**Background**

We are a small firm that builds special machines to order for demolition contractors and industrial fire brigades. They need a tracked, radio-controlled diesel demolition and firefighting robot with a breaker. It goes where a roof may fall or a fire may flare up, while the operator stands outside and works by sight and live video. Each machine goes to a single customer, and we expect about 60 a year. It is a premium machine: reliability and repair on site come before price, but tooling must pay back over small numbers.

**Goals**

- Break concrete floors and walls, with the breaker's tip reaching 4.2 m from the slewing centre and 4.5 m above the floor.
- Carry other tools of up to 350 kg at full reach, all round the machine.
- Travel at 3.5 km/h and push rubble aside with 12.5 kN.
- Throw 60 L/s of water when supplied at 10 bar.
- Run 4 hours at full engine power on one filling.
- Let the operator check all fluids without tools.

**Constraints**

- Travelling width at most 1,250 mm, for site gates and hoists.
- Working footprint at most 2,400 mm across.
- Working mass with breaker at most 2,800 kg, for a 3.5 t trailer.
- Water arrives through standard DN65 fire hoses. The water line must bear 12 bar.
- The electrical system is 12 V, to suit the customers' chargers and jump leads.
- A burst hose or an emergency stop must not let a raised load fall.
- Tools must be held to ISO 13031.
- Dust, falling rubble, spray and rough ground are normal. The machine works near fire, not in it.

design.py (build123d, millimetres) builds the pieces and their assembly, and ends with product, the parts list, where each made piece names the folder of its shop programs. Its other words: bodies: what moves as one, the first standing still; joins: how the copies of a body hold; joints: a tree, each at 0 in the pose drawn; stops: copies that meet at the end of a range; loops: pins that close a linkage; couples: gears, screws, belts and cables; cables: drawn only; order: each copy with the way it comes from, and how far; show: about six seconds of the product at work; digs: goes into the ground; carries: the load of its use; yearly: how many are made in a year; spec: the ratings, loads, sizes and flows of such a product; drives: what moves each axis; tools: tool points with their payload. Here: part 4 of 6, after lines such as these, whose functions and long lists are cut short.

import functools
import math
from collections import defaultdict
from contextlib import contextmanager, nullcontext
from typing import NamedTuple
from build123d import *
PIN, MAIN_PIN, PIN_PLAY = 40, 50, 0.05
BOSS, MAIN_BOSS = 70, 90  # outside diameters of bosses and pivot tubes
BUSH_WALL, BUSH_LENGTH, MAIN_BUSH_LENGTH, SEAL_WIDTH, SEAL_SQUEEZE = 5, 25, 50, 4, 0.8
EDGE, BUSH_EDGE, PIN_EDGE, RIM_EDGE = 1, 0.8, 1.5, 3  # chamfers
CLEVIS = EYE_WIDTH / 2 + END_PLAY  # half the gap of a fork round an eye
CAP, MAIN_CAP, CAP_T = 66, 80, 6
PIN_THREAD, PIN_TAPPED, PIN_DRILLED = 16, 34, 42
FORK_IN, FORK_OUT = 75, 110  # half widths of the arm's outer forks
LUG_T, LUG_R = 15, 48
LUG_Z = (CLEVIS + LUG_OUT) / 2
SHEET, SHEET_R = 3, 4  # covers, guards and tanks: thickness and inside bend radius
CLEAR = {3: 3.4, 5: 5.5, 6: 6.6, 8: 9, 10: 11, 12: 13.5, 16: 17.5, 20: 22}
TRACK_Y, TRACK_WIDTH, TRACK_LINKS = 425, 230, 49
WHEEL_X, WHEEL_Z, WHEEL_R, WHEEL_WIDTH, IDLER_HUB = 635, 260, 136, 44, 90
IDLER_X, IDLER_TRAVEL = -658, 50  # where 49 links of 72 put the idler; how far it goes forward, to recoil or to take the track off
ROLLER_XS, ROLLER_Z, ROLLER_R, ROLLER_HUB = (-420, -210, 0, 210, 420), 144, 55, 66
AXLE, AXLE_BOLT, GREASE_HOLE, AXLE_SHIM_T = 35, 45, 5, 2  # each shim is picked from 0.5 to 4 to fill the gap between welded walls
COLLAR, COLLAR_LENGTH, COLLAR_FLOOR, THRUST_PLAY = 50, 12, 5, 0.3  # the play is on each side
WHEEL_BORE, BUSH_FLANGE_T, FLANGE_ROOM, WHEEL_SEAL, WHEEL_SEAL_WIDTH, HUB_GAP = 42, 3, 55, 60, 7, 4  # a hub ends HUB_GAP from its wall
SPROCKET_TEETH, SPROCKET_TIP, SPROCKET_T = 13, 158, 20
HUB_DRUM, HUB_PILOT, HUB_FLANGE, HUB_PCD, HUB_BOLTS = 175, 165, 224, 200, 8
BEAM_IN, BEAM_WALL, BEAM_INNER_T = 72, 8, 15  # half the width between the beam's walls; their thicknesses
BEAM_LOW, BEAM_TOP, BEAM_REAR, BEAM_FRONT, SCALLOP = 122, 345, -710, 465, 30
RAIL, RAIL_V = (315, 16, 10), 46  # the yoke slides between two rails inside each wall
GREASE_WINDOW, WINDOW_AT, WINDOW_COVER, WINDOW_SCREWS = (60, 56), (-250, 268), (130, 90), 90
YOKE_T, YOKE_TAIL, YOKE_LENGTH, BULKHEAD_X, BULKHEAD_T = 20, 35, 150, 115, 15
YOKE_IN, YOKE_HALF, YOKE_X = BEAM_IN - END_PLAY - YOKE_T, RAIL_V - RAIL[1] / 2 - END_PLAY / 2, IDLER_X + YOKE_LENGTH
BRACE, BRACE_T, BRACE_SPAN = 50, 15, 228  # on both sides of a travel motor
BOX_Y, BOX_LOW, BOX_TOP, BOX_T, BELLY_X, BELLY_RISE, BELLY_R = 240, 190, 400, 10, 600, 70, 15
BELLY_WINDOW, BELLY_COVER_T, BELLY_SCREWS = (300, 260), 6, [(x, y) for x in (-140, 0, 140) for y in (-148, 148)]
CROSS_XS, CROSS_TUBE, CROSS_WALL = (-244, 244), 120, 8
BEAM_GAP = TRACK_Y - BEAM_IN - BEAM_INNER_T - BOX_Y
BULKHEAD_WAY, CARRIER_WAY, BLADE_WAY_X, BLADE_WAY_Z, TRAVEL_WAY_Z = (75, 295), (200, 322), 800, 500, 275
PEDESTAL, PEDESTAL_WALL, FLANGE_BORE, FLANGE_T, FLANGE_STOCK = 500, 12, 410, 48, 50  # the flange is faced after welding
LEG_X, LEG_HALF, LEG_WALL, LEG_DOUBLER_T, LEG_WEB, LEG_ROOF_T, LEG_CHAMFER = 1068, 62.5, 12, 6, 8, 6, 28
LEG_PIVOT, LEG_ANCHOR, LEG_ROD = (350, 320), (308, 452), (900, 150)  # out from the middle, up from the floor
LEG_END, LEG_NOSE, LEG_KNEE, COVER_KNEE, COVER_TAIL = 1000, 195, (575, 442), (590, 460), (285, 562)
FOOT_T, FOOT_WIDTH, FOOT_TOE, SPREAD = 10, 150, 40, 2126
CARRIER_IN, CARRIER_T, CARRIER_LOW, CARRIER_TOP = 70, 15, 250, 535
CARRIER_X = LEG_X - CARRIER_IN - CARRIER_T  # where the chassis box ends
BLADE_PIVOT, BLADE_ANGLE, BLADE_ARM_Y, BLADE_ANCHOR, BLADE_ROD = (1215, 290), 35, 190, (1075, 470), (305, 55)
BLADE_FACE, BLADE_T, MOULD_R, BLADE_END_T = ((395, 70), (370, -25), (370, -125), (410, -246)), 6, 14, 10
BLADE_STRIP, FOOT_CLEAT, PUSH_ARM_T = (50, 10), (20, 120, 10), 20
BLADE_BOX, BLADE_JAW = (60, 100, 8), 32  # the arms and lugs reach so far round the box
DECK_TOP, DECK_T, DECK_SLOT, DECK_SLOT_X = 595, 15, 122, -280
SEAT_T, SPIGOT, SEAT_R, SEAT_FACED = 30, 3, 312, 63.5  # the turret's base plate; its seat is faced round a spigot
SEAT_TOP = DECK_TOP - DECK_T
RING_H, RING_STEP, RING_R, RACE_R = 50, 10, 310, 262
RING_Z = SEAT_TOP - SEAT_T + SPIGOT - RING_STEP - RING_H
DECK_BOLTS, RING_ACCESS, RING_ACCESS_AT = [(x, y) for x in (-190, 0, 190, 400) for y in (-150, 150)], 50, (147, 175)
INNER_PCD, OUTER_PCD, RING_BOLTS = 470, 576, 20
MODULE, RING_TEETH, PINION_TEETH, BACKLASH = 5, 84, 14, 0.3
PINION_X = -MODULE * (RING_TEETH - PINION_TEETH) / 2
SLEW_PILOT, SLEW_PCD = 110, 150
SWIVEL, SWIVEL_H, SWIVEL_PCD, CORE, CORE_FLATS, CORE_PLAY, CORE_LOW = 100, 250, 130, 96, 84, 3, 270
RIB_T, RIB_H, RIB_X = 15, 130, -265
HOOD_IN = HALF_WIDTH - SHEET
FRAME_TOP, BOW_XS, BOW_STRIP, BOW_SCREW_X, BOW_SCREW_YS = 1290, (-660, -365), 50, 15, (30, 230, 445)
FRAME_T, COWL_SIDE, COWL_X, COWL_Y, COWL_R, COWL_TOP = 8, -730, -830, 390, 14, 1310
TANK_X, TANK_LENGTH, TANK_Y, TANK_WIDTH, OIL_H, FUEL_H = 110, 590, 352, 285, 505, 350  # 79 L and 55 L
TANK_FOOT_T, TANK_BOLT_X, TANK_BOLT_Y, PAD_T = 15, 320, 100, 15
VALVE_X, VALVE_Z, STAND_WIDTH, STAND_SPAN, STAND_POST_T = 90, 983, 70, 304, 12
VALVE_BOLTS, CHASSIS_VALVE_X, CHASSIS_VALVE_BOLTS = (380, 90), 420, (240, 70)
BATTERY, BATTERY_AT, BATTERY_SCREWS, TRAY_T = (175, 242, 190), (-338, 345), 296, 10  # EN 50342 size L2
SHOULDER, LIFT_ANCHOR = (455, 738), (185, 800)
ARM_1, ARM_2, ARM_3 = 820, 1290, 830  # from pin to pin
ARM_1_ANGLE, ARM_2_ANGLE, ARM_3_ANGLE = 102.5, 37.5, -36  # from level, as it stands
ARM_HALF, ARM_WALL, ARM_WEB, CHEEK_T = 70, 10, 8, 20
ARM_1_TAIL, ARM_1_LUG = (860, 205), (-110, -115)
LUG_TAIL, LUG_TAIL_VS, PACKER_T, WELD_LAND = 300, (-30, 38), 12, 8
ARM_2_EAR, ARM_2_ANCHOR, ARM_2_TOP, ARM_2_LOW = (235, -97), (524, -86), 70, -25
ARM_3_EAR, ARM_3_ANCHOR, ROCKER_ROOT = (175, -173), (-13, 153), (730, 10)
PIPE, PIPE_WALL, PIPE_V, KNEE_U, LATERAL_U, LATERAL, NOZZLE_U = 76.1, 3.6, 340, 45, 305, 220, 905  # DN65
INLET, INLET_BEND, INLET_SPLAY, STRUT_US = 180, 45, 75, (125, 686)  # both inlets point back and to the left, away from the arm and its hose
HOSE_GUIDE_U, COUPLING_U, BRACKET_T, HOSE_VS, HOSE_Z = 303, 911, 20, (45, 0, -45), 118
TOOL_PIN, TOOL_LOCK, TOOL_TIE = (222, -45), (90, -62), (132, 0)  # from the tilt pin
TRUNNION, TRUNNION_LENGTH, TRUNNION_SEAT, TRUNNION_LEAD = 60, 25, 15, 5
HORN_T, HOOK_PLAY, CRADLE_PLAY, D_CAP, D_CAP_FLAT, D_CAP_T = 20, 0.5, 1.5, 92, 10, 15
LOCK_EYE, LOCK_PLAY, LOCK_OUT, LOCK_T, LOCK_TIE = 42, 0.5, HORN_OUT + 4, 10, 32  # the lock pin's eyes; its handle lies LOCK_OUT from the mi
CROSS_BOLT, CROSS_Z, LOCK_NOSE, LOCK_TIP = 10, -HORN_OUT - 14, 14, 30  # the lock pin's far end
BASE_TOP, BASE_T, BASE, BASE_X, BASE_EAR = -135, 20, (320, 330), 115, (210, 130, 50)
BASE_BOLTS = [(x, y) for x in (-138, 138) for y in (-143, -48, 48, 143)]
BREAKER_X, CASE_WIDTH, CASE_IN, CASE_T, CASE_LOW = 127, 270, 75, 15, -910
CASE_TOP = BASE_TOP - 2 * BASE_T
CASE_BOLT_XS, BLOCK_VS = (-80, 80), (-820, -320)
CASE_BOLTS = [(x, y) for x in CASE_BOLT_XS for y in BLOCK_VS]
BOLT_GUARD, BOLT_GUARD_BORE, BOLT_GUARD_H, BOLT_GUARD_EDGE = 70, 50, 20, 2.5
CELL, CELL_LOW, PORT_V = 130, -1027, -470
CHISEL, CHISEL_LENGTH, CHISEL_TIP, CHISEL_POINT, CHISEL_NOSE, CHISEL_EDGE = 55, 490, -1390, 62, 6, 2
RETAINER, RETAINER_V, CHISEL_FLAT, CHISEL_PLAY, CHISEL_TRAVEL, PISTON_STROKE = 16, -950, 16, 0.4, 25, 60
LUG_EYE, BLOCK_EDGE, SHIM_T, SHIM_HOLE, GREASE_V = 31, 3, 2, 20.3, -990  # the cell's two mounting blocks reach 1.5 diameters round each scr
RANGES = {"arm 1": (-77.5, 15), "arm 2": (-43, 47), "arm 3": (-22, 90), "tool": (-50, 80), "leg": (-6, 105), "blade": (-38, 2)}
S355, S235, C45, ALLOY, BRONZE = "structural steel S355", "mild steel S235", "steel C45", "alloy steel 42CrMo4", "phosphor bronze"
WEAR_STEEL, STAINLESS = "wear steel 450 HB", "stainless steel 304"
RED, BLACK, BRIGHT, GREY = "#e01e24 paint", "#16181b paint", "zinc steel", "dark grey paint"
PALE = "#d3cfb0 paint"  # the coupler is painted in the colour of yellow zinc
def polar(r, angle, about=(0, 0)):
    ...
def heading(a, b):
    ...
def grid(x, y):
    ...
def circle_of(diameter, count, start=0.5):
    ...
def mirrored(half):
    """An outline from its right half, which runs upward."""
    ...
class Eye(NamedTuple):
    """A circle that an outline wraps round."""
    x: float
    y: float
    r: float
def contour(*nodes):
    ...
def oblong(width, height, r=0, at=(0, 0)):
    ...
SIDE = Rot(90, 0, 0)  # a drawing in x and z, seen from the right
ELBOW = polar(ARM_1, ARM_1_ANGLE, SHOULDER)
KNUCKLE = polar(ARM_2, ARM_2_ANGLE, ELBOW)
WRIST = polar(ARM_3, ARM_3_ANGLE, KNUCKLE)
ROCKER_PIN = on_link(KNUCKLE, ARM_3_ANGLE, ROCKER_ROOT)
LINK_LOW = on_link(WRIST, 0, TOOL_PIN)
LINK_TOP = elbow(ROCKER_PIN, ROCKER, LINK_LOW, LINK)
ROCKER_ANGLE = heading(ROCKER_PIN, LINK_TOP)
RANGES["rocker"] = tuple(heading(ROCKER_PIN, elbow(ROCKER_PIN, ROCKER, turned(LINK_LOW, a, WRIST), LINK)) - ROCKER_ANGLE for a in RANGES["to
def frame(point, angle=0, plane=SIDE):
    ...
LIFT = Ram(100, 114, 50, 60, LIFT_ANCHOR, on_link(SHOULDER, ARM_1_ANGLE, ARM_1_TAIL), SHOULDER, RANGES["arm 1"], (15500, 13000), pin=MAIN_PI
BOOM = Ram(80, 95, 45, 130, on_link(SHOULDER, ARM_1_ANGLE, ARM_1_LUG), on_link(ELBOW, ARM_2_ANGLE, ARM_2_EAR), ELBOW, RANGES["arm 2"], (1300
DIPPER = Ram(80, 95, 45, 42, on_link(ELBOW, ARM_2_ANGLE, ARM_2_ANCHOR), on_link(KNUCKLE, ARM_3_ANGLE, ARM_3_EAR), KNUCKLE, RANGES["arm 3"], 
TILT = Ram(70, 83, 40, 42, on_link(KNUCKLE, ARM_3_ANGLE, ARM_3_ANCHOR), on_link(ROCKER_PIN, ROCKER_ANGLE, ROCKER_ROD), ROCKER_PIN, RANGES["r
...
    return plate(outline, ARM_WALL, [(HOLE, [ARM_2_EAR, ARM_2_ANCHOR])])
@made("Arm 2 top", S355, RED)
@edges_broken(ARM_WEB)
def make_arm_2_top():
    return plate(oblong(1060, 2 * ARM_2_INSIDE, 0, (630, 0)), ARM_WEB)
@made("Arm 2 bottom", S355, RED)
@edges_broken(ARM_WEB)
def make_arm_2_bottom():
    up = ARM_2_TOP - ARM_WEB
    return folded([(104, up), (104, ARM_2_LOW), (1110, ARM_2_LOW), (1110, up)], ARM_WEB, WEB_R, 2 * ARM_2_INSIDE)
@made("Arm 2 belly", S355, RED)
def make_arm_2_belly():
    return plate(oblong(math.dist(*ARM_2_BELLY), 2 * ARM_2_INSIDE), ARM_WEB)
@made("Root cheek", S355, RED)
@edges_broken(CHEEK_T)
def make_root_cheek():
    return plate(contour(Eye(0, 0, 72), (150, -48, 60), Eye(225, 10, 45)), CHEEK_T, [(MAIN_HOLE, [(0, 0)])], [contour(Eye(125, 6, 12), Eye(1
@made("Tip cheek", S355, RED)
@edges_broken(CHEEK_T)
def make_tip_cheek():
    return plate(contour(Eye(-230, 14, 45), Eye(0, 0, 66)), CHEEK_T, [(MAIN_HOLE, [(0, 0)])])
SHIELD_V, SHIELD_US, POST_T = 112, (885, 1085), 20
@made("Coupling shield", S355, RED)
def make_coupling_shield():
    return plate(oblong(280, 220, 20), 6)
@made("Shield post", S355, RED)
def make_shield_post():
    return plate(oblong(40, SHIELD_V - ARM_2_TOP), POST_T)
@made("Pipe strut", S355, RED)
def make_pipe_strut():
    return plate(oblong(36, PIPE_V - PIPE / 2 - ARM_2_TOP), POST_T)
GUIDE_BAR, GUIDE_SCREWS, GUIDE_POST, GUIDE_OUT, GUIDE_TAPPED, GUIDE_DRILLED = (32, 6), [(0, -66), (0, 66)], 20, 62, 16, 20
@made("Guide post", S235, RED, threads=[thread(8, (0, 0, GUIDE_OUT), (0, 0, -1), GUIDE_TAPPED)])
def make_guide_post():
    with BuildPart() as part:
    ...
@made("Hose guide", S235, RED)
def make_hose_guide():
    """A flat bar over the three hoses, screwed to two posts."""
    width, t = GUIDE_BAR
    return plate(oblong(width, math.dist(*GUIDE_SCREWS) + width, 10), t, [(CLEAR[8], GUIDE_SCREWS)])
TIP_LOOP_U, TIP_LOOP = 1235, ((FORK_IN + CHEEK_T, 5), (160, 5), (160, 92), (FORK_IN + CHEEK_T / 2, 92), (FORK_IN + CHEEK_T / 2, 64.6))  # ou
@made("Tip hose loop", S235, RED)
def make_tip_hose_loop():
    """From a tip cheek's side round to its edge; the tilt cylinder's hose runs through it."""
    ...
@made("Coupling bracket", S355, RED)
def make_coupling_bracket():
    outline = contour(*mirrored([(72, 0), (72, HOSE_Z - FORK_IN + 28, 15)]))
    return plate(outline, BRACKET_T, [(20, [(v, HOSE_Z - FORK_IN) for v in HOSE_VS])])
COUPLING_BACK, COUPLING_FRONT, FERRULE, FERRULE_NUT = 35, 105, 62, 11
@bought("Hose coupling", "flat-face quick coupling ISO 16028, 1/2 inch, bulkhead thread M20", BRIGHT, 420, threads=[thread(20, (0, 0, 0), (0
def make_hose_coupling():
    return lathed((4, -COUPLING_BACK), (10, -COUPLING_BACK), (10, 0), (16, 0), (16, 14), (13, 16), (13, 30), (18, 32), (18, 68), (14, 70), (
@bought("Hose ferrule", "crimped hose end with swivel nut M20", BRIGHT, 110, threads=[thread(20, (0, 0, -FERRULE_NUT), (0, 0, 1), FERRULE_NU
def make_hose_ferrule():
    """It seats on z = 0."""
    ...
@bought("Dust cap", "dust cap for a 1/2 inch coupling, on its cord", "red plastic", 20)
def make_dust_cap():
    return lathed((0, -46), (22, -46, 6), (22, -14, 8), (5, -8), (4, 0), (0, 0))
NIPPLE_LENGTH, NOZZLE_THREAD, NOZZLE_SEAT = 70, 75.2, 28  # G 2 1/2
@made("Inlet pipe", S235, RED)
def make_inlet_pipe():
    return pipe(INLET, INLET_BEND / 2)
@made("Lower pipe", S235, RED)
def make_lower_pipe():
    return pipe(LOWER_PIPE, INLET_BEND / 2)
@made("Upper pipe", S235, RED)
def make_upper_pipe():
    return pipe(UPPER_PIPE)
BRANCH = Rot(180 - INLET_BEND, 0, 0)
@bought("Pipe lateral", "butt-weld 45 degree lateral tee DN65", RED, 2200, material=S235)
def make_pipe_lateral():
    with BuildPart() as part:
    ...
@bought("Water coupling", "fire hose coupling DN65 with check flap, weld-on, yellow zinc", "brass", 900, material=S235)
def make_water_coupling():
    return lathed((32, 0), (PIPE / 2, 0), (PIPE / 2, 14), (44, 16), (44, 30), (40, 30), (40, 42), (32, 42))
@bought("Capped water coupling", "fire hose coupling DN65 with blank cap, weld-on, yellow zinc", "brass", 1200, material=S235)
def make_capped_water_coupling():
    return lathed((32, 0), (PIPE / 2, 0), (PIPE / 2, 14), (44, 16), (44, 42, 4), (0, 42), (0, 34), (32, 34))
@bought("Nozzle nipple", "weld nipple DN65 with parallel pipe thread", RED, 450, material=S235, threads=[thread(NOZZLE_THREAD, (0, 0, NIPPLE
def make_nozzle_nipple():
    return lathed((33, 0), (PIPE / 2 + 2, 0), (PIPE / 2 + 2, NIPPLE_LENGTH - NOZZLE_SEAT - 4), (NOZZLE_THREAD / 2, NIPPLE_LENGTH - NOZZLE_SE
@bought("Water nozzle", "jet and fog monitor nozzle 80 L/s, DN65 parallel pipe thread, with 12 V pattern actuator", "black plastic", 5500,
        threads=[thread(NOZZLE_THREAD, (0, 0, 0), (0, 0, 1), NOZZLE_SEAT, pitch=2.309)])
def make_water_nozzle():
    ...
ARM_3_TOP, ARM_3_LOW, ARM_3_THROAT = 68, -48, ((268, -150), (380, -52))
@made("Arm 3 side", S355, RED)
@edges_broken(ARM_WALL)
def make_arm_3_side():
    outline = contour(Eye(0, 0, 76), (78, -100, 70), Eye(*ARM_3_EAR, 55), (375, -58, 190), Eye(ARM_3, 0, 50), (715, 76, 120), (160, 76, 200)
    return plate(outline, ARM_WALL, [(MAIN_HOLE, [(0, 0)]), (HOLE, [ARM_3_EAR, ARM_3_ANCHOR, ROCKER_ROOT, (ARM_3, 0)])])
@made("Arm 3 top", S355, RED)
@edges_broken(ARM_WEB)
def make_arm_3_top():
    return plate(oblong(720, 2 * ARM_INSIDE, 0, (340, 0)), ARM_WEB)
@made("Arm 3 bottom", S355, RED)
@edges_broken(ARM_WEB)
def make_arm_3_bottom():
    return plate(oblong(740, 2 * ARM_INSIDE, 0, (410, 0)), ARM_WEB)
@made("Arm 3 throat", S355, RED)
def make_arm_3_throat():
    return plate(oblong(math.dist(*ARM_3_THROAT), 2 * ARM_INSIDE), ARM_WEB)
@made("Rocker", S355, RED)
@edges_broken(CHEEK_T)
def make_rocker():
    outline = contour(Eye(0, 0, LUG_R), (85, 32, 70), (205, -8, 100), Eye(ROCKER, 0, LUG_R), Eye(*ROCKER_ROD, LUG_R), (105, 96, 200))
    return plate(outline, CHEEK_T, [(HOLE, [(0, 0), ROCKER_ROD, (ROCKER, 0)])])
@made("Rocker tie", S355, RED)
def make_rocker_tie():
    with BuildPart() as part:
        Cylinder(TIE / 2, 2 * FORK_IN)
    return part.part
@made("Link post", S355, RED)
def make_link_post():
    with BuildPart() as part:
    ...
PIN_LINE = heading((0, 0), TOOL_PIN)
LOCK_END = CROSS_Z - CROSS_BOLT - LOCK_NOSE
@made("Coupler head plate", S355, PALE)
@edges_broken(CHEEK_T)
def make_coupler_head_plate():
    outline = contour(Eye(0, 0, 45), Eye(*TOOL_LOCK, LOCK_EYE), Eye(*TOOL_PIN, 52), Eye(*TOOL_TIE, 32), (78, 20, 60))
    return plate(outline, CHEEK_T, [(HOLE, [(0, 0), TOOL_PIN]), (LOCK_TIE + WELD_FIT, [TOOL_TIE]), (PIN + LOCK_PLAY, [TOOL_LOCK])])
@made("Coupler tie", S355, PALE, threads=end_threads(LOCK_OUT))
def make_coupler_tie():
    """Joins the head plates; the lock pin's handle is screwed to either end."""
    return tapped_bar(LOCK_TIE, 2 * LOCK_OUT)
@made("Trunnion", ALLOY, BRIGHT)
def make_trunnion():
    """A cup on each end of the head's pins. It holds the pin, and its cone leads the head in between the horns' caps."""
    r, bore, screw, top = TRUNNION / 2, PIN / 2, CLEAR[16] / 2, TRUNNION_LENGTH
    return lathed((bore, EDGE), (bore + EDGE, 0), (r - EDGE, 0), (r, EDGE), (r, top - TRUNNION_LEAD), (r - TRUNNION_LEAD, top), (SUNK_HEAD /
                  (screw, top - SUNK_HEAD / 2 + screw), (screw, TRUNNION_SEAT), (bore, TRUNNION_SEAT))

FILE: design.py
@made("Coupler horn", WEAR_STEEL, PALE)
@edges_broken(HORN_T)
def make_coupler_horn():
    """In front a hook that opens to the rear; behind a cradle that opens upward; between them the lock pin's eye."""
    outline = contour((-28, BASE_TOP), (238, BASE_TOP), (268, -105, 30), Eye(*TOOL_PIN, 60), (208, 15, 5), (200, -50), (165, -78, 20), (132, -74, 6), Eye(*TOOL_LOCK, LOCK_EYE),
                      (52, -14, 20), (44, 10, 6), (-27, 10), (-27, 54, 5), Eye(0, 0, 59), (-56, -80, 60))
    hook, cradle = TRUNNION / 2 + HOOK_PLAY, TRUNNION / 2 + CRADLE_PLAY
    mouth = contour(Eye(*polar(-HOOK_PLAY, PIN_LINE, TOOL_PIN), hook), Eye(*polar(-55, PIN_LINE, TOOL_PIN), hook + 3.5))
    seat = contour(Eye(*polar(CRADLE_PLAY, PIN_LINE + 90), cradle), Eye(*polar(70, PIN_LINE + 90), cradle + 6))
    return plate(outline, HORN_T, [(PIN + 2 * LOCK_PLAY, [TOOL_LOCK])], [mouth, seat, oblong(70, 44, 10, (105, BASE_TOP))])


def tool_flange():
    """With a handle on each side."""
    (length, width), (root, tip, out) = BASE, BASE_EAR
    edge = [(length / 2, width / 2, 15), (root / 2, width / 2, 15), (tip / 2, width / 2 + out, 15)]
    outline = contour(*mirrored([*((x, -y, r) for x, y, r in reversed(edge)), *edge]))
    return plate(outline, BASE_T, [(CLEAR[16], BASE_BOLTS)], [oblong(tip - 20, 26, 10, (0, s * (width / 2 + 15))) for s in (-1, 1)])


@made("Coupler base", S355, PALE)
@edges_broken(BASE_T)
def make_coupler_base():
    return tool_flange()


@made("Lock pin", ALLOY, "steel", threads=end_threads(LOCK_OUT)[:1])
def make_lock_pin():
    """Its nose draws the eyes into line."""
    r = (PIN - PIN_PLAY) / 2
    with BuildPart() as part:
        add(lathed((0, LOCK_END), (LOCK_TIP / 2, LOCK_END), (r, LOCK_END + LOCK_NOSE), (r, LOCK_OUT - PIN_EDGE), (r - PIN_EDGE, LOCK_OUT), (0, LOCK_OUT)))
        with Locations((0, 0, LOCK_OUT)):
            add(blind_thread(PIN_TAPPED, PIN_DRILLED), mode=Mode.SUBTRACT)
        with Locations((0, 0, CROSS_Z)):
            Cylinder(CLEAR[CROSS_BOLT] / 2, PIN, rotation=ALONG_X, mode=Mode.SUBTRACT)
    return part.part


@bought("Cross bolt", "ISO4017 M10x55")
def make_cross_bolt():
    return hexagon_bolt(CROSS_BOLT, 55)


@bought("Cross bolt nut", "ISO7040 M10")
def make_cross_bolt_nut():
    with BuildPart() as part:
        add(nut(CROSS_BOLT))
        with Locations((0, 0, HEXAGON[CROSS_BOLT][2])):
            add(lathed((CROSS_BOLT / 2, 0), (7.5, 0), (6.4, 3), (CROSS_BOLT / 2, 3)))
    return part.part


@made("Coupler lock", S355, BRIGHT)
def make_coupler_lock():
    """The lock pin's head and handle; it also keeps the pin from turning."""
    return plate(contour(Eye(*TOOL_LOCK, CAP / 2), Eye(*TOOL_TIE, 20)), LOCK_T, [(CLEAR[16], [TOOL_LOCK, TOOL_TIE])])


@made("Coupler cap", S355, PALE)
def make_coupler_cap():
    """Welded outside a horn's seat; the trunnions lie between two of these."""
    with BuildPart() as part:
        with BuildSketch():
            Circle(D_CAP / 2)
            with Locations((D_CAP_FLAT, 0)):
                Rectangle(D_CAP, D_CAP, align=(Align.MIN, Align.CENTER), mode=Mode.SUBTRACT)
        extrude(amount=D_CAP_T / 2, both=True)
    return part.part


# ---------------------------------------------------------------- breaker
CASE_END_X, CASE_END_T, CASE_END_LOW, GUSSET_T = 118, 10, CASE_LOW + 30, 10
PORT_Z, HOSE_GUARD_V = 35, -525


@made("Breaker flange", S355, RED)
@edges_broken(BASE_T)
def make_breaker_flange():
    return tool_flange()


@made("Breaker side", S355, RED)
def make_breaker_side():
    outline = contour(*mirrored([(CASE_WIDTH / 2, CASE_LOW, 50), (CASE_WIDTH / 2, CASE_TOP)]))
    return plate(outline, CASE_T, [(CLEAR[20], CASE_BOLTS)], [contour(Eye(-82, -555, 12), Eye(-82, -470, 12))])


@made("Breaker back", S355, RED)
def make_breaker_back():
    return plate(contour(*mirrored([(CASE_IN, CASE_END_LOW), (CASE_IN, CASE_TOP)])), CASE_END_T, windows=[oblong(114, 70, 20, (0, PORT_V))])


@made("Breaker gusset", S355, RED)
def make_breaker_gusset():
    return plate(contour((0, 0), (0, -105), (8, -105), (52, -10), (52, 0)), GUSSET_T)


@made("Bolt guard", S355, RED)
def make_bolt_guard():
    return sleeve(BOLT_GUARD, BOLT_GUARD_BORE, BOLT_GUARD_H, BOLT_GUARD_EDGE)


@made("Hose guard", S235, RED)
def make_hose_guard():
    return folded([(0, 70), (-77, 70), (-77, -70), (0, -70)], 5, 7, 60)


BREAKER = "hydraulic percussion cylinder, a breaker's power cell for 55 mm tools, 30 to 60 L/min, 550 to 1250 blows a minute"
CHISEL_TOP = CHISEL_TIP + CHISEL_LENGTH
PISTON_LENGTH, PISTON_LAND = 380, (200, 280)
RETAINER_X, RETAINER_LENGTH, PLUG = CHISEL_FLAT + 0.2 + RETAINER / 2, 90, 20


def block_outline():
    return contour(*(Eye(x, 0, LUG_EYE) for x in CASE_BOLT_XS))


def mounting_block():
    with BuildPart() as part:
        extrude(block_outline(), amount=CASE_IN - SHIM_T, both=True)
        chamfer(part.edges().filter_by(Plane.XY), BLOCK_EDGE)
    return part.part


@made("Cell shim", S235, "steel")
def make_cell_shim():
    """The cell goes into its casing with play; one of these, picked to fill the gap, is then slid in at each end of its blocks."""
    return plate(block_outline(), SHIM_T, [(SHIM_HOLE, [(x, 0) for x in CASE_BOLT_XS])])


@bought("Breaker cell", BREAKER, BLACK, 88000, threads=[thread(NIPPLE, (CELL / 2, GREASE_V, 0), (-1, 0, 0), 10),
        *(thread(PLUG, (RETAINER_X, RETAINER_V, s * CELL / 2), (0, 0, -s), PLUG) for s in (1, -1))])
def make_breaker_cell():
    """Along y, as it hangs under the tilt pin."""
    top = CHISEL_TOP + PISTON_LENGTH + PISTON_STROKE
    bore = lathed((0, CELL_LOW), ((CHISEL + CHISEL_PLAY) / 2, CELL_LOW), ((CHISEL + CHISEL_PLAY) / 2, CHISEL_TOP + CHISEL_TRAVEL), (23, CHISEL_TOP + CHISEL_TRAVEL), (23, CHISEL_TOP + PISTON_LAND[0]),
                  (30, CHISEL_TOP + PISTON_LAND[0]), (30, CHISEL_TOP + PISTON_LAND[1] + PISTON_STROKE), (23, CHISEL_TOP + PISTON_LAND[1] + PISTON_STROKE), (23, top + 5), (42, top + 5), (42, top + 160), (0, top + 160))
    with BuildPart() as part:
        extrude(Plane.XZ.offset(-CELL_LOW) * oblong(CELL, CELL, 6), amount=CASE_TOP - CELL_LOW, dir=(0, 1, 0))
        with Locations(*((0, v) for v in BLOCK_VS)):
            add(mounting_block())
        with Locations(Pos(CELL / 2, GREASE_V) * Rot(0, -90, 0)):  # the tool bush's grease way
            Cylinder(NIPPLE / 2, 10, align=UP, mode=Mode.SUBTRACT)
            Cylinder(2, CELL / 2, align=UP, mode=Mode.SUBTRACT)
        with Locations(*CASE_BOLTS):
            Cylinder(10.5, 2 * CASE_IN, mode=Mode.SUBTRACT)
        with Locations((-CELL / 2, PORT_V, -PORT_Z), (-CELL / 2, PORT_V, PORT_Z)):
            Cylinder(16, 26, rotation=ALONG_X, align=DOWN)
        with Locations(Rot(-90, 0, 0)):
            add(bore, mode=Mode.SUBTRACT)  # tool bush, cylinder and gas head
        with Locations((RETAINER_X, RETAINER_V)):
            Cylinder(RETAINER / 2 + 0.05, CELL, mode=Mode.SUBTRACT)
        with Locations(*((RETAINER_X, RETAINER_V, s * (CELL - PLUG) / 2) for s in (1, -1))):
            Cylinder(PLUG / 2, PLUG, mode=Mode.SUBTRACT)
    return part.part


@bought("Breaker piston", BREAKER, "steel", 5600)
def make_breaker_piston():
    low, high = PISTON_LAND
    return lathed((0, 0), (22.95, 0), (22.95, low), (29.95, low), (29.95, high), (22.95, high), (22.95, PISTON_LENGTH), (0, PISTON_LENGTH))


@bought("Retainer pin", "breaker tool retainer pin 16 x 90, 42CrMo4 toughened to 45 HRC", "steel", 142)
def make_retainer_pin():
    """Lies loose between two plugs, so that the chisel can be changed."""
    with BuildPart() as part:
        Cylinder(RETAINER / 2, RETAINER_LENGTH)
        chamfer(part.edges().filter_by(GeomType.CIRCLE), EDGE)
    return part.part


FLAT_TOP = RETAINER_V + RETAINER / 2 - CHISEL_TIP
FLAT_LENGTH = RETAINER + CHISEL_TRAVEL + 2


@made("Chisel", ALLOY, "blackened steel")
def make_chisel():
    """A moil point, tip at the origin; the retainer pin lies in its flat, whose ends are seats of the pin's radius."""
    r = CHISEL / 2
    with BuildPart() as part:
        add(lathed((0, 0), (CHISEL_NOSE / 2, 0), (r, CHISEL_POINT), (r, CHISEL_LENGTH - CHISEL_EDGE), (r - CHISEL_EDGE, CHISEL_LENGTH), (0, CHISEL_LENGTH)))
        with BuildSketch(Plane.XZ):
            with Locations((CHISEL_FLAT, FLAT_TOP)):
                RectangleRounded(r, FLAT_LENGTH, RETAINER / 2, align=(Align.MIN, Align.MAX))
        extrude(amount=r, both=True, mode=Mode.SUBTRACT)
    return part.part


# ---------------------------------------------------------------- putting it together
# Each put() places copies, says what they are fast to, and is one step of the order of assembly.
# A cylinder's torque is at 230 bar, lifting: "rated" where its lever is shortest in the joint's range, "peak" where it is longest.
# Its "brake" is its load-holding valve
where, bodies, joins, order, joints, loops, couples, stops, drives = defaultdict(list), {"chassis": []}, [], [], [], [], [], [], []
bench = [{"steps": order, "body": "chassis"}]
X, Y, Z = Vector(1, 0, 0), Vector(0, 1, 0), Vector(0, 0, 1)
FLIP, UPRIGHT = Rot(180, 0, 0), Rot(-90, 0, 0)  # UPRIGHT stands a plate across a link, its face toward the link's y
ACROSS = Rot(0, 90, 0)  # a plate across a link, its face toward the link's x
ENDWISE = Location(Plane.YZ)  # a drawing in y and z


def spot(place, point=(0, 0, 0)):
    return [round(v, 3) for v in (place * Pos(*point)).position]


def way_of(place, way):
    return [round(v, 5) + 0.0 for v in (place * Pos(way)).position - place.position]

def step(what, toward, travel=None, **words):
    if words:
        return {"put": [what], **words}
    size = PIECES.get(what.rpartition("-")[0], {}).get("bought", "")
    screw_length = size.startswith("ISO") and size.partition("x")[2]
    return {"put": [what], "from": [round(v, 5) + 0.0 for v in toward], "travel": travel or (int(screw_length) + 10 if screw_length else 300)}


def put(name, *places, way=Z, come=None, body=None, weld=(), each=(), join="weld", apart=False, singly=False, **words):
    """way: where it comes from, in its own axes (come: in the product's). apart: two copies come from opposite sides;
    singly: each has a step of its own. All copies are joined to all of weld, and one by one to those of each."""
    copies = []
    for k, place in enumerate(places):
        where[name].append(place)
        copy = f"{name}-{len(where[name])}"
        copies.append(copy)
        bodies.setdefault(body or bench[-1]["body"], []).append(copy)
        joins.extend([copy, other, join] for other in [*weld, *each[k:k + 1]])
        toward = [round(v, 5) + 0.0 for v in (place.position - places[1 - k].position).normalized()] if apart else list(come) if come else way_of(place, way)
        last = bench[-1]["steps"][-1] if k else {}
        if last.get("from") == toward and not singly:
            last["put"].append(copy)
        else:
            bench[-1]["steps"].append(step(copy, toward, **words))
    return copies


def along_with(name, place, body):
    """The moving part of the bought unit that was put last."""
    copies = put(name, place, body=body)
    bench[-1]["steps"].pop()
    bench[-1]["steps"][-1]["put"] += copies
    return copies


@contextmanager
def group(name, body, come, **words):
    """What is put inside is built aside, and then comes as one."""
    bench.append({"steps": [], "body": body})
    yield
    steps = bench.pop()["steps"]
    order.append({"group": name, "steps": steps})
    bench[-1]["steps"].append(step("@" + name, come, **words))


def sides(place, z):
    return place * Pos(0, 0, z), place * Pos(0, 0, -z)


def ends(place, z):
    """Two round pieces that face away from each other."""
    return place * Pos(0, 0, z), place * FLIP * Pos(0, 0, z)


def at_points(place, points, z=0.0, turn=Rot(0, 0, 0)):
    return [place * Pos(x, y, z) * turn for x, y in points]


def spanning(place, a, b, t):
    """A plate across a link, one face on the line from a to b and the metal left of it."""
    return place * Pos((a[0] + b[0]) / 2, (a[1] + b[1]) / 2) * Rot(0, 0, heading(a, b)) * Pos(0, t / 2) * UPRIGHT


def bosses(name, place, point, start, plates):
    return put(name, *ends(place * Pos(*point), start), each=plates, travel=100)


def bush(place, half, seat, body=None, main=False, nipple=None):
    """Two bushes pressed into a tube, a seal flush at each end, and its grease nipple."""
    put("Main bush" if main else "Bush", *ends(place, half - SEAL_WIDTH - (MAIN_BUSH_LENGTH if main else BUSH_LENGTH)), weld=seat, join="press", body=body)
    put("Main pin seal" if main else "Pin seal", *ends(place, half - SEAL_WIDTH), weld=seat, join="press", body=body, travel=20)
    if nipple:
        put("Grease nipple", place * Pos(nipple / 2, 0) * ACROSS, body=body)


def keyed_pin(name, at, body):
    """Its key goes in last, into the near boss."""
    size = PINS[name]
    with group(f"{name.lower()} {len(where[name]) + 1}", body, way_of(at, Z), travel=2 * size.half + 10):
        put(name, at)
        put("Pin key", at * Pos(size.key_at), way=X, travel=20)


def pin_up(name, place, point, body, cap="Pin cap", flip=False):
    at, half = place * Pos(*point) * (FLIP if flip else HERE), PINS[name].half
    keyed_pin(name, at, body)
    put(cap, *ends(at, half + CAP_T / 2), body=body, travel=30)
    put("Pin bolt, thread lock", *ends(at, half + CAP_T), body=body)


def along_ram(ram, point):
    """At one of a cylinder's pins. A guard's strap has a notch on this x, through which the pin's key goes in."""
    return frame(point, heading(ram.base, ram.eye) + (180 if point == ram.base else ram.lean))


def put_beside(name, unit, points, z, lift, aside):
    """Bolts or nuts under a unit's overhang: lowered beside it, then moved in toward its axis."""
    for x, y in points:
        put(name, unit * Pos(x, y, z), path=[[0, 0, lift], [round(v, 1) for v in Vector(x, y).normalized() * aside], [0, 0, 550]])


def hinge(name, on, moves, place, point=(0, 0), **words):
    joints.append({"name": name, "type": "hinge", "on": on, "moves": moves, "at": spot(place, (*point, 0)), "axis": way_of(place, Z), **words})


def fit_ram(kind, name, ram, plane, on, moves, flip, come, guard_name=None, rod_guard_name=None, strap_name=None, ear_name=None, **words):
    """A cylinder with its guards: the barrel hinges on one body, and the rod's eye closes the loop on the other."""
    angle, turn = heading(ram.base, ram.eye), FLIP if flip else Rot(0, 0, 0)
    base, eye = frame(ram.base, angle, plane) * turn, frame(ram.eye, angle, plane) * turn
    with group(name + " cylinder", name + " barrel", way_of(base, come), **words):
        copies = put(kind + " barrel", base) + along_with(kind + " rod", eye, name + " rod")
        for at, nipple, part in zip((base, eye), ram.nipples, (" barrel", " rod")):
            put("Grease nipple", at * Rot(0, 0, nipple) * Pos(ram.eye_r, 0) * ACROSS, body=name + part, travel=20)
        if guard_name:
            with group(name + " barrel guard", name + " barrel", way_of(base, Y)) if ear_name else nullcontext():
                channel = put(guard_name, base, way=Y)
                if ear_name:
                    put(ear_name, *ends(along_ram(ram, ram.base), 0), weld=channel)
            put("Cover screw, thread lock", *(base * Pos(x, ram.guard_in + SHEET) * UPRIGHT for x in ram.pads))
        if rod_guard_name:
            with group(name + " rod guard", name + " rod", way_of(base, Y)):
                channel = put(rod_guard_name, eye)
                put(strap_name, *ends(eye * Rot(0, 0, -ram.lean), 0), weld=channel)
            put("Cover screw, thread lock", *(eye * Pos(-ram.sleeve_pad, ram.sleeve_in + SHEET, z * PAD_SCREWS / 2) * UPRIGHT for z in (-1, 1)), body=name + " rod")
    travel = [round(length - ram.length, 3) for length in ram.lengths]
    hinge(name + " barrel", on, name + " barrel", plane, ram.base)
    joints.append({"name": name + " stroke", "type": "slide", "on": name + " barrel", "moves": name + " rod", "at": spot(eye), "axis": way_of(base, X), "range": travel})
    loops.append({"between": [name + " rod", moves], "at": spot(eye), "axis": way_of(plane, Z)})
    stops.extend({"joint": name + " stroke", "at": end, "between": copies} for end in travel)
    ports[name] = sorted((base * Pos(*point) for point in ram.ports), key=lambda at: (round(at.position.Y), at.position.X))
    return copies


ports = {}
HERE = Pos(0, 0, 0)
HANDS = {"right": -1, "left": 1}


def build_carrier(end, sign):
    """Two plates across an end of the chassis; the legs swing between them."""
    middle = Pos(sign * LEG_X, 0, 0)
    place = middle * Rot(0, 0, 90 - 90 * sign) * ENDWISE
    with group(end + " carrier", "chassis", (sign, 0, 0)):
        inner = put("Inner carrier plate", place * Pos(0, 0, -CARRIER_IN - CARRIER_T / 2))
        webs = put("Carrier web", *sides(middle * SIDE, LUG_Z), come=(sign, 0, 0), weld=inner)
        if sign > 0:
            bosses("Chassis boss", SIDE, BLADE_ANCHOR, CLEVIS, webs)
        outer = put("Front carrier plate" if sign > 0 else "Carrier plate", place * Pos(0, 0, CARRIER_IN + CARRIER_T / 2), weld=webs)
        put("Carrier cap", middle * Pos(0, 0, CARRIER_TOP + CARRIER_CAP_T / 2), weld=inner + outer)
        for hand in HANDS.values():
            plates = outer + inner if sign * hand > 0 else inner + outer
            bosses("Chassis boss", leg_plane(sign, hand), LEG_PIVOT, CARRIER_IN, plates)
            bosses("Carrier boss", leg_plane(sign, hand), LEG_ANCHOR, CLEVIS, plates)
            if sign > 0:
                fork = Pos(0, hand * BLADE_ARM_Y, 0) * frame(BLADE_PIVOT)
                bosses("Chassis boss", fork, (0, 0), CLEVIS, put("Blade fork", *sides(fork, LUG_Z), way=X, weld=outer))
    return inner


def build_chassis():
    top = put("Chassis top", Pos(0, 0, BOX_TOP + BOX_T / 2))
    walls = put("Chassis side", *sides(SIDE, BOX_Y - BOX_T / 2), apart=True, weld=top)
    bulkheads = put("Chassis bulkhead", *(Pos(x, 0, 0) * ENDWISE for x in CROSS_XS), way=-Y, weld=top + walls)
    belly = put("Belly plate", SIDE, way=-Y, weld=walls + bulkheads)
    with group("pedestal", "chassis", Z):
        pedestal = put("Pedestal", Pos(0, 0, BOX_TOP + BOX_T))
        put("Ring flange", Pos(0, 0, RING_Z - FLANGE_T / 2), weld=pedestal)
    joins.append([*pedestal, *top, "weld"])
    for (side, hand), wall in zip(HANDS.items(), walls):
        between, outward = hand * (BOX_Y + BEAM_GAP / 2), (0, hand, 0)
        tubes = put("Cross tube", *(Pos(x, between, WHEEL_Z) * SIDE for x in CROSS_XS), come=outward, weld=[wall])
        braces = put("Drive brace", *(Pos(WHEEL_X + s * BRACE_SPAN / 2, between, WHEEL_Z) * ENDWISE for s in (-1, 1)), come=outward, weld=[wall])
        beam, out = Pos(0, hand * TRACK_Y, 0) * SIDE, -hand
        rails = lambda z: at_points(beam, [(BEAM_REAR + 5 + RAIL[0] / 2, WHEEL_Z + s * RAIL_V) for s in (-1, 1)], out * z)
        inner = put("Track beam inner wall", beam * Pos(0, 0, -out * (BEAM_IN + BEAM_INNER_T / 2)), come=outward, weld=tubes + braces)
        put("Slide rail", *rails(RAIL[2] / 2 - BEAM_IN), come=outward, weld=inner)
        bulkheads = put("Beam bulkhead", *(Pos(x, hand * TRACK_Y, WHEEL_Z) * ENDWISE for x in (BULKHEAD_X, BEAM_FRONT - BULKHEAD_T)), come=outward, weld=inner)
        with group(side + " beam", "chassis", outward):
            outer = put(side.title() + " track beam", beam)
            put("Slide rail", *rails(BEAM_IN - RAIL[2] / 2), come=(0, -hand, 0), weld=outer)
            put("Slide rail", *rails(BEAM_IN + BEAM_WALL + RAIL[2] / 2), come=outward, weld=outer)
            put("Track skid", beam * Pos(0, BEAM_TOP), way=Y, weld=outer)
        joins.extend([outer[0], other, "weld"] for other in inner + bulkheads)
    for end, sign in (("front", 1), ("rear", -1)):
        inner = build_carrier(end, sign)
        joins.extend([inner[0], other, "weld"] for other in top + walls + belly)


def fit_grommets():
    """They are folded into their holes once the chassis is painted."""
    across = lambda x, points: at_points(Pos(x, 0, 0) * ENDWISE, points)
    carrier = CARRIER_X + CARRIER_T / 2
    put("Chassis grommet", *(at for x in CROSS_XS for at in across(x, mirrored([BULKHEAD_WAY]))), *sides(frame((WHEEL_X, TRAVEL_WAY_Z)), BOX_Y - BOX_T / 2),
        Pos(BLADE_WAY_X, 0, BOX_TOP + BOX_T / 2), way=-Z, travel=19, singly=True)
    for sign in (1, -1):
        put("Small grommet", *across(sign * carrier, mirrored([CARRIER_WAY])), way=Z * sign, travel=24, singly=True)
    put("Small grommet", *across(carrier, [(0, BLADE_WAY_Z)]), way=-Z, travel=24)


def fit_wheel(name, kind, place, half, come):
    """It goes between its walls with 4 mm to spare, which the shims then fill."""
    wall = half + HUB_GAP
    with group(name, name, come):
        copies = put(kind, place)
        put("Wheel bush", *ends(place, half - SEAL_ROOM), weld=copies, join="press", travel=50)
        put("Wheel seal", *ends(place, half - WHEEL_SEAL_WIDTH), weld=copies, join="press", travel=20)
        put("Idler axle" if kind == "Idler" else "Axle pin", place, body="chassis")
        put("Thrust collar", *ends(place, wall - AXLE_SHIM_T - COLLAR_LENGTH), body="chassis", travel=20)
    put("Axle shim", *ends(place, wall - AXLE_SHIM_T / 2), come=come)
    hinge(name, "chassis", name, Pos(place.position) * Rot(-90, 0, 0))
    return copies


def fit_track(side, hand):
    beam = Pos(0, hand * TRACK_Y, 0) * SIDE
    outward = Rot(0, 0, 0) if hand < 0 else FLIP
    idler_at = beam * Pos(IDLER_X, WHEEL_Z)
    # The yoke slides in the beam as the tensioner is greased or recoils; it is listed with the chassis, as set
    with group(side + " tensioner", "chassis", -X, path=[[-240, 0, 0], [0, 0, -400]]):
        with group(side + " yoke", "chassis", (1, 0, 0)):
            cross = put("Yoke plate", Pos(YOKE_X + YOKE_T / 2, hand * TRACK_Y, WHEEL_Z) * ENDWISE)
            put("Yoke arm", *sides(idler_at, YOKE_IN + YOKE_T / 2), way=-X, weld=cross)
        put("Track tensioner", Pos(YOKE_X + YOKE_T, hand * TRACK_Y, WHEEL_Z) * ENDWISE * Rot(0, 0, 90 - 90 * hand))
    put("Nut M20, thread lock", Pos(BULKHEAD_X + BULKHEAD_T / 2, hand * TRACK_Y, WHEEL_Z) * ENDWISE, travel=40)
    cover = beam * Pos(*WINDOW_AT) * outward * Pos(0, 0, BEAM_IN + BEAM_WALL + SHEET / 2)
    put("Tensioner cover", cover)
    put("Cover screw, thread lock", *at_points(cover, WINDOW_HOLES, SHEET / 2))
    idler = fit_wheel(side + " idler", "Idler", idler_at, IDLER_HALF, -Z)
    for name, at in zip(("Grease bolt, thread lock", "Idler bolt, thread lock"), ends(idler_at * outward, YOKE_IN + YOKE_T)):
        put(name, at, path=[way_of(at, Z * 65), [0, 0, -400]])
    wheels = {side + " idler": idler}
    for k, x in enumerate(ROLLER_XS, 1):
        at = beam * Pos(x, ROLLER_Z) * outward
        wheels[f"{side} roller {k}"] = fit_wheel(f"{side} roller {k}", "Track roller", at, ROLLER_HALF, (0, 0, -1))
        put("Grease bolt, thread lock", at * Pos(0, 0, BEAM_IN + BEAM_WALL), travel=AXLE_BOLT + 10)
        put("Idler bolt, thread lock", at * FLIP * Pos(0, 0, BEAM_IN + BEAM_INNER_T))
    centre, body = beam * Pos(WHEEL_X, WHEEL_Z), side + " sprocket"
    drive, wheel_at = centre * outward, centre * Rot(0, 0, SPROCKET_PHASE) * outward
    unit = put("Travel motor", drive) + along_with("Travel hub", wheel_at, body)
    put("Unit bolt, thread lock", *at_points(drive, circle_of(HUB_PCD, HUB_BOLTS), -BEAM_IN - BEAM_INNER_T, FLIP), singly=True)
    sprocket = put("Sprocket", wheel_at, body=body)
    put("Sprocket screw, thread lock", *at_points(wheel_at, circle_of(HUB_PCD, HUB_BOLTS), SPROCKET_T / 2), body=body)
    belt = put("Track", beam, in_place="wound")  # it is levered on with the tensioner slack, and runs round though it is listed with the chassis
    hinge(side + " track", "chassis", body, Pos(centre.position) * Rot(-90, 0, 0))
    couples.extend({"follows": name, "drive": side + " track", "between": wheel + sprocket, "belt": belt[0]} for name, wheel in wheels.items())
    drives.append({"joint": side + " track", "by": unit, "rated": 1100, "peak": 1400, "speed": 425, "brake": True})


def leg_plane(sign, hand):
    return Pos(sign * LEG_X, 0, 0) * Rot(0, 0, 90 * hand) * SIDE


def fit_leg(name, sign, hand):
    plane, facing = leg_plane(sign, hand), sign * hand
    pivot = plane * Pos(*LEG_PIVOT) * Rot(0, 0, -90)
    unit = fit_ram("Leg", name, LEG, plane, "chassis", name, False, X)
    pin_up("Ear pin", plane, LEG_ANCHOR, "chassis", "Chassis pin cap", facing < 0)
    with group(name, name, way_of(plane, Vector(*polar(1, LEG_SLOPE)))):
        tube = put("Leg tube", pivot)
        walls = put("Leg side", *sides(plane, LEG_HALF - LEG_WALL / 2), apart=True, weld=tube)
        put("Leg doubler", *sides(plane, LEG_HALF + LEG_DOUBLER_T / 2), apart=True, each=walls, travel=30)
        bosses("Leg boss", plane, LEG_ROD, CLEVIS, walls)
        put("Leg belly", spanning(plane, LEG_BELLY, LEG_HEEL, LEG_WEB) * Pos(0, 0, 4), way=-Z, weld=walls)
        put("Leg back", frame(LEG_KNEE, LEG_SLOPE, plane), way=Y, weld=walls)
        put("Leg cover", frame(COVER_TAIL, COVER_SLOPE, plane), way=Y, weld=walls)
        end = put("Leg end", plane * Pos(LEG_END - LEG_WEB / 2, 0) * ACROSS, weld=walls)
        foot = put("Foot", plane, way=-Y, weld=walls + end)
        put("Foot cleat", frame(TOE[1], heading(*TOE), plane) * Pos(-FOOT_CLEAT[0] / 2 - 4, FOOT_T + FOOT_CLEAT[2] / 2) * UPRIGHT, weld=foot, travel=20)
        bush(pivot, TUBE_HALF["Leg tube"], tube, nipple=BOSS)
    pin_up("Ear pin", plane, LEG_PIVOT, "chassis", "Chassis pin cap", facing < 0)
    pin_up("Leg pin", plane, LEG_ROD, name, "Chassis pin cap")
    hinge(name, "chassis", name, plane, LEG_PIVOT, range=RANGES["leg"])
    drives.append({"joint": name, "by": unit, "rated": 10300, "peak": 16000, "speed": 25, "brake": True})  # pressing down; rated with the foot on the floor


def fit_blade():
    place = frame(BLADE_PIVOT, BLADE_ANGLE)
    unit = fit_ram("Blade", "blade", BLADE, SIDE, "chassis", "blade", True, X)
    pin_up("Lug pin", SIDE, BLADE_ANCHOR, "chassis", "Chassis pin cap")
    with group("blade", "blade", (1, 0, 0)):
        board = put("Mouldboard", place)
        box = put("Blade box", place * Pos(BLADE_BACK + BLADE_BOX[0] / 2, BLADE_MID), way=-X, weld=board)
        put("Blade end", *sides(place, BLADE_HALF + BLADE_END_T / 2), apart=True, weld=board + box)
        put("Blade strip", *sides(place, BLADE_HALF - BLADE_STRIP[0] / 2), way=X, weld=board)
        put("Cutting edge", spanning(place, polar(-90, LIP_SLOPE, BLADE_FACE[3]), polar(10, LIP_SLOPE, BLADE_FACE[3]), 8), weld=board)
        bosses("Chassis boss", place, BLADE_ROD, CLEVIS, put("Blade lug", *sides(place, LUG_Z), way=-X, weld=box + board))
        arms = put("Push arm", *sides(place, BLADE_ARM_Y), way=-X, weld=box + board)
        tubes = put("Blade tube", *sides(place, BLADE_ARM_Y), apart=True, each=arms)
        for at, tube in zip(sides(place, BLADE_ARM_Y), tubes):
            bush(at, TUBE_HALF["Blade tube"], [tube])
    for at in ends(frame(BLADE_PIVOT), BLADE_ARM_Y):
        pin_up("Lug pin", at, (0, 0), "chassis", "Chassis pin cap")
    pin_up("Lug pin", place, BLADE_ROD, "blade", "Chassis pin cap")
    hinge("blade", "chassis", "blade", place, range=RANGES["blade"])
    drives.append({"joint": "blade", "by": unit, "rated": 3700, "peak": 5700, "speed": 20, "brake": True})


DECK, SEAT = Pos(0, 0, DECK_TOP), Pos(0, 0, SEAT_TOP)


def fit_turret():
    floor = Pos(0, 0, BOX_TOP + BOX_T)
    put("Chassis valve", Pos(CHASSIS_VALVE_X, 0, BOX_TOP), way=-Z)
    put("Unit bolt, thread lock", *at_points(floor * Pos(CHASSIS_VALVE_X, 0), grid(*CHASSIS_VALVE_BOLTS)))
    ring = put("Slewing ring, inner", Pos(0, 0, RING_Z))
    along_with("Slewing ring, outer", Pos(0, 0, RING_Z), "turret")
    put("Ring screw, thread lock", *at_points(HERE, circle_of(INNER_PCD, RING_BOLTS), RING_Z + RING_H - RING_SINK))
    with group("turret frame", "turret", Z):
        base = put("Turret base", SEAT * Pos(0, 0, -SEAT_T / 2))
        cheeks = put("Turret cheek", *sides(SIDE, FORK_IN + CHEEK_T / 2), way=Y, weld=base)
        bosses("Turret main boss", SIDE, SHOULDER, FORK_IN, cheeks)
        bosses("Anchor boss", SIDE, LIFT_ANCHOR, CLEVIS, cheeks)
        put("Deck rib", *sides(SIDE, FORK_IN + CHEEK_T + RIB_T / 2), apart=True, weld=base, each=cheeks, travel=100)
    bench[-1]["body"] = "turret"
    for x, y in circle_of(OUTER_PCD, RING_BOLTS):  # from below, where they can be checked in service
        put("Ring bolt, thread lock", Pos(x, y, RING_Z + RING_STEP) * FLIP, travel=75)
    put("Swivel housing", SEAT, travel=350)
    along_with("Swivel core", SEAT, "chassis")
    put("Unit bolt, thread lock", *at_points(SEAT, circle_of(SWIVEL_PCD, 4), 15))
    unit = put("Slew motor", SEAT * Pos(PINION_X, 0)) + along_with("Slew pinion", SEAT * Pos(PINION_X, 0), "slew pinion")
    put_beside("Unit bolt, thread lock", SEAT * Pos(PINION_X, 0), circle_of(SLEW_PCD, 6), 15, RIB_H + 25, 45)
    with group("deck", "turret", Z, travel=400):
        deck = put("Deck", DECK * Pos(0, 0, -DECK_T / 2))
        put("Battery tray", DECK * Pos(*BATTERY_AT, TRAY_T / 2), weld=deck)
        for x in (VALVE_X - VALVE_BOLTS[0] / 2, VALVE_X + VALVE_BOLTS[0] / 2):
            posts = put("Valve post", *sides(Pos(x, -TANK_Y, (DECK_TOP + VALVE_Z - PAD_T) / 2) * SIDE, STAND_SPAN / 2), way=Y, weld=deck)
            put("Valve beam", Pos(x, -TANK_Y, VALVE_Z - PAD_T / 2), weld=posts)
        frames = put("Hood frame", *sides(SIDE, HOOD_IN - FRAME_T / 2), way=Y, weld=deck)
        for x, turn in zip(BOW_XS, (180, 0)):
            bow = put("Roof bow", Pos(x, 0, 0) * ENDWISE, way=Y, weld=frames)
            put("Bow strip", Pos(x, 0, ROOF_IN - FRAME_T / 2) * Rot(0, turn, 0), come=Z, weld=bow)
    put("Pin bolt, thread lock", *at_points(DECK, DECK_BOLTS))
    put("Access plug", DECK * Pos(*RING_ACCESS_AT), weld=deck, join="press", travel=30)
    hinge("slew", "chassis", "turret", DECK)
    hinge("slew pinion", "turret", "slew pinion", DECK, (PINION_X, 0))
    couples.append({"follows": "slew pinion", "drive": "slew", "ratio": -RING_TEETH / PINION_TEETH, "between": [unit[1], ring[0]]})
    drives.append({"joint": "slew", "by": unit, "rated": 4000, "peak": 5000, "speed": 30, "brake": True})
    for x in BELLY_WINDOW_XS:
        cover = Pos(x, 0, BOX_LOW - BOX_T - BELLY_COVER_T / 2) * FLIP
        put("Belly cover", cover, body="chassis", travel=100)
        put("Small bolt, thread lock", *at_points(cover, BELLY_SCREWS, BELLY_COVER_T / 2), body="chassis")


FIRST, SECOND, THIRD = frame(SHOULDER, ARM_1_ANGLE), frame(ELBOW, ARM_2_ANGLE), frame(KNUCKLE, ARM_3_ANGLE)
ROCKERS, LINKAGE, TOOL = frame(ROCKER_PIN, ROCKER_ANGLE), frame(LINK_LOW, heading(LINK_LOW, LINK_TOP)), frame(WRIST)


def fit_arm_1():
    root, head = FIRST * Rot(0, 0, 130), FIRST * Pos(ARM_1, 0)
    with group("arm 1", "arm 1", way_of(FIRST, X)):
        tubes = put("Main tube", root)
        walls = []
        for side, out in zip(HANDS, (1, -1)):
            outward = way_of(FIRST, Z * out)
            with group(side + " wall of arm 1", "arm 1", outward):
                wall = put("Arm 1 side", FIRST * Pos(0, 0, out * (ARM_HALF - ARM_WALL / 2)))
                packer = put("Lug packer", FIRST * Pos(0, 0, out * (ARM_INSIDE - PACKER_T / 2)), way=-Z * out, weld=wall)
                lug = put("Arm 1 lug", FIRST * Pos(0, 0, out * (ARM_INSIDE - PACKER_T - LUG_T / 2)), way=-Z * out, weld=packer)
                put("Lug boss", ends(FIRST * Pos(*ARM_1_LUG), CLEVIS)[out < 0], weld=lug, travel=100)
            joins.extend([copy, tubes[0], "weld"] for copy in wall + lug)
            walls += wall
        tubes += put("Main tube", head, weld=walls)
        put("Arm 1 front", FIRST, way=-Y, weld=walls)
        put("Arm 1 back", FIRST, way=Y, weld=walls)
        bosses("Tail boss", FIRST, ARM_1_TAIL, CLEVIS, walls)
        for at, tube in zip((root, head), tubes):
            bush(at, TUBE_HALF["Main tube"], [tube], main=True, nipple=MAIN_BOSS)
    pin_up("Main pin", SIDE, SHOULDER, "turret", "Main pin cap")
    unit = fit_ram("Lift", "lift", LIFT, SIDE, "turret", "arm 1", True, -Y, path=[[-55, 0, -5], [-150, 0, 400]])
    pin_up("Main pin", SIDE, LIFT_ANCHOR, "turret", "Main pin cap")
    pin_up("Tail pin", FIRST, ARM_1_TAIL, "arm 1", "Main pin cap")
    hinge("arm 1", "turret", "arm 1", FIRST, range=RANGES["arm 1"])
    drives.append({"joint": "arm 1", "by": unit, "rated": 24000, "peak": 37000, "speed": 15, "brake": True})


PIPE_LINE = SECOND * Pos(0, PIPE_V) * ACROSS  # z along the pipe, -y toward the arm
KNEE = PIPE_LINE * Pos(0, 0, KNEE_U) * Rot(0, 0, INLET_SPLAY)
INLET_AT = KNEE * Rot(180 - INLET_BEND, 0, 0) * Rot(0, 0, 180)
LATERAL_AT = PIPE_LINE * Pos(0, 0, LATERAL_U) * Rot(0, 0, INLET_SPLAY)


def fit_arm_2():
    with group("arm 2", "arm 2", way_of(SECOND, X)):
        top = put("Arm 2 top", SECOND * Pos(0, ARM_2_TOP - ARM_WEB / 2) * UPRIGHT)
        walls = put("Arm 2 side", *sides(SECOND, FORK_IN - ARM_WALL / 2), apart=True, weld=top)
        put("Arm 2 bottom", SECOND, way=-Y, weld=walls)
        put("Arm 2 belly", spanning(SECOND, *ARM_2_BELLY, ARM_WEB), way=-Z, weld=walls)
        for name, u in (("Root cheek", 0), ("Tip cheek", ARM_2)):
            cheeks = put(name, *sides(SECOND * Pos(u, 0), FORK_IN + CHEEK_T / 2), apart=True, each=walls)
            bosses("Main boss", SECOND, (u, 0), FORK_IN, cheeks)
        put("Tip hose loop", *(SECOND * Pos(TIP_LOOP_U, 0) * Rot(0, turn, 0) for turn in (-90, 90)), way=X, each=cheeks)
        bosses("Ear boss", along_ram(BOOM, BOOM.eye), (0, 0), CLEVIS, walls)
        bosses("Ear boss", SECOND, ARM_2_ANCHOR, CLEVIS, walls)
        standing = Rot(90, 0, 0) * Rot(0, 90, 0)  # on the side wall, across the arm
        guides = ends(SECOND * Pos(HOSE_GUIDE_U, 0), FORK_IN)
        for at, wall in zip(guides, walls):
            put("Guide post", *at_points(at, GUIDE_SCREWS), weld=[wall])
        put("Coupling bracket", *(at * standing for at in ends(SECOND * Pos(COUPLING_U - BRACKET_T / 2, 0), FORK_IN)), way=Y, each=walls)
        posts = put("Shield post", *at_points(SECOND, [(u, (SHIELD_V + ARM_2_TOP) / 2) for u in SHIELD_US]), way=Y, weld=top)
        put("Coupling shield", SECOND * Pos(sum(SHIELD_US) / 2, SHIELD_V + 3) * UPRIGHT, weld=posts)
        struts = put("Pipe strut", *at_points(SECOND, [(u, (PIPE_V - PIPE / 2 + ARM_2_TOP) / 2) for u in STRUT_US]), way=Y, weld=top)
        with group("water pipe", "arm 2", way_of(SECOND, Y)):
            lateral = put("Pipe lateral", LATERAL_AT)
            lower = put("Lower pipe", KNEE, way=-Z, weld=lateral)
            inlet = put("Inlet pipe", INLET_AT, weld=lower)
            upper = put("Upper pipe", PIPE_LINE * Pos(0, 0, LATERAL_U + LATERAL / 2), weld=lateral)
            put("Nozzle nipple", PIPE_LINE * Pos(0, 0, NOZZLE_U + NOZZLE_SEAT - NIPPLE_LENGTH), weld=upper)
            put("Water coupling", INLET_AT * Pos(0, 0, INLET), weld=inlet)
            put("Capped water coupling", LATERAL_AT * BRANCH * Pos(0, 0, INLET), weld=lateral)
        joins.extend([strut, run, "weld"] for strut, run in zip(struts, lower + upper))
        put("Water nozzle", PIPE_LINE * Pos(0, 0, NOZZLE_U))
        put("Hose coupling", *(SECOND * Pos(COUPLING_U, v, z) * ACROSS for v in HOSE_VS for z in (HOSE_Z, -HOSE_Z)), travel=50, singly=True)
        put("Hose ferrule", *(SECOND * Pos(COUPLING_U - COUPLING_BACK, v, z) * ACROSS * FLIP for v in HOSE_VS for z in (HOSE_Z, -HOSE_Z)), travel=25)
        for at in guides:
            put("Hose guide", at * Pos(0, 0, GUIDE_OUT + GUIDE_BAR[1] / 2))
            put("Lamp screw, thread lock", *at_points(at, GUIDE_SCREWS, GUIDE_OUT + GUIDE_BAR[1]))
    pin_up("Main pin", SECOND, (0, 0), "arm 2", "Main pin cap")
    unit = fit_ram("Boom", "boom", BOOM, SIDE, "arm 1", "arm 2", True, Vector(-0.6, 0.8), "Boom barrel guard", "Boom rod guard", "Boom guard strap")
    pin_up("Lug pin", FIRST, ARM_1_LUG, "arm 1")
    pin_up("Strap pin", along_ram(BOOM, BOOM.eye), (0, 0), "arm 2")
    hinge("arm 2", "arm 1", "arm 2", SECOND, range=RANGES["arm 2"])
    drives.append({"joint": "arm 2", "by": unit, "rated": 18000, "peak": 29000, "speed": 20, "brake": True})


def fit_arm_3():
    seats = THIRD * Rot(0, 0, 170), THIRD * Pos(*ROCKER_ROOT) * Rot(0, 0, 60), THIRD * Pos(ARM_3, 0) * Rot(0, 0, 60)
    with group("arm 3", "arm 3", way_of(SECOND, X)):
        top = put("Arm 3 top", THIRD * Pos(0, ARM_3_TOP - ARM_WEB / 2) * UPRIGHT)
        walls = put("Arm 3 side", *sides(THIRD, ARM_HALF - ARM_WALL / 2), apart=True, weld=top)
        tubes = put("Main tube", seats[0], weld=walls) + put("Pivot tube", *seats[1:], weld=walls)
        put("Arm 3 bottom", THIRD * Pos(0, ARM_3_LOW + ARM_WEB / 2) * UPRIGHT, way=-Z, weld=walls)
        put("Arm 3 throat", spanning(THIRD, *ARM_3_THROAT[::-1], ARM_WEB), weld=walls)
        bosses("Ear boss", along_ram(DIPPER, DIPPER.eye), (0, 0), CLEVIS, walls)
        bosses("Ear boss", along_ram(TILT, TILT.base), (0, 0), CLEVIS, walls)
        for k, (at, tube) in enumerate(zip(seats, tubes)):
            bush(at, TUBE_HALF["Pivot tube"], [tube], main=not k, nipple=BOSS if k else MAIN_BOSS)
    pin_up("Main pin", SECOND, (ARM_2, 0), "arm 2", "Main pin cap")
    unit = fit_ram("Dipper", "dipper", DIPPER, SIDE, "arm 2", "arm 3", True, Y, "Dipper guard", "Dipper rod guard", "Dipper guard strap")
    pin_up("Ear pin", SECOND, ARM_2_ANCHOR, "arm 2")
    pin_up("Strap pin", along_ram(DIPPER, DIPPER.eye), (0, 0), "arm 3")
    hinge("arm 3", "arm 2", "arm 3", THIRD, range=RANGES["arm 3"])
    drives.append({"joint": "arm 3", "by": unit, "rated": 12600, "peak": 28000, "speed": 25, "brake": True})


CASE = TOOL * Pos(BREAKER_X, 0)
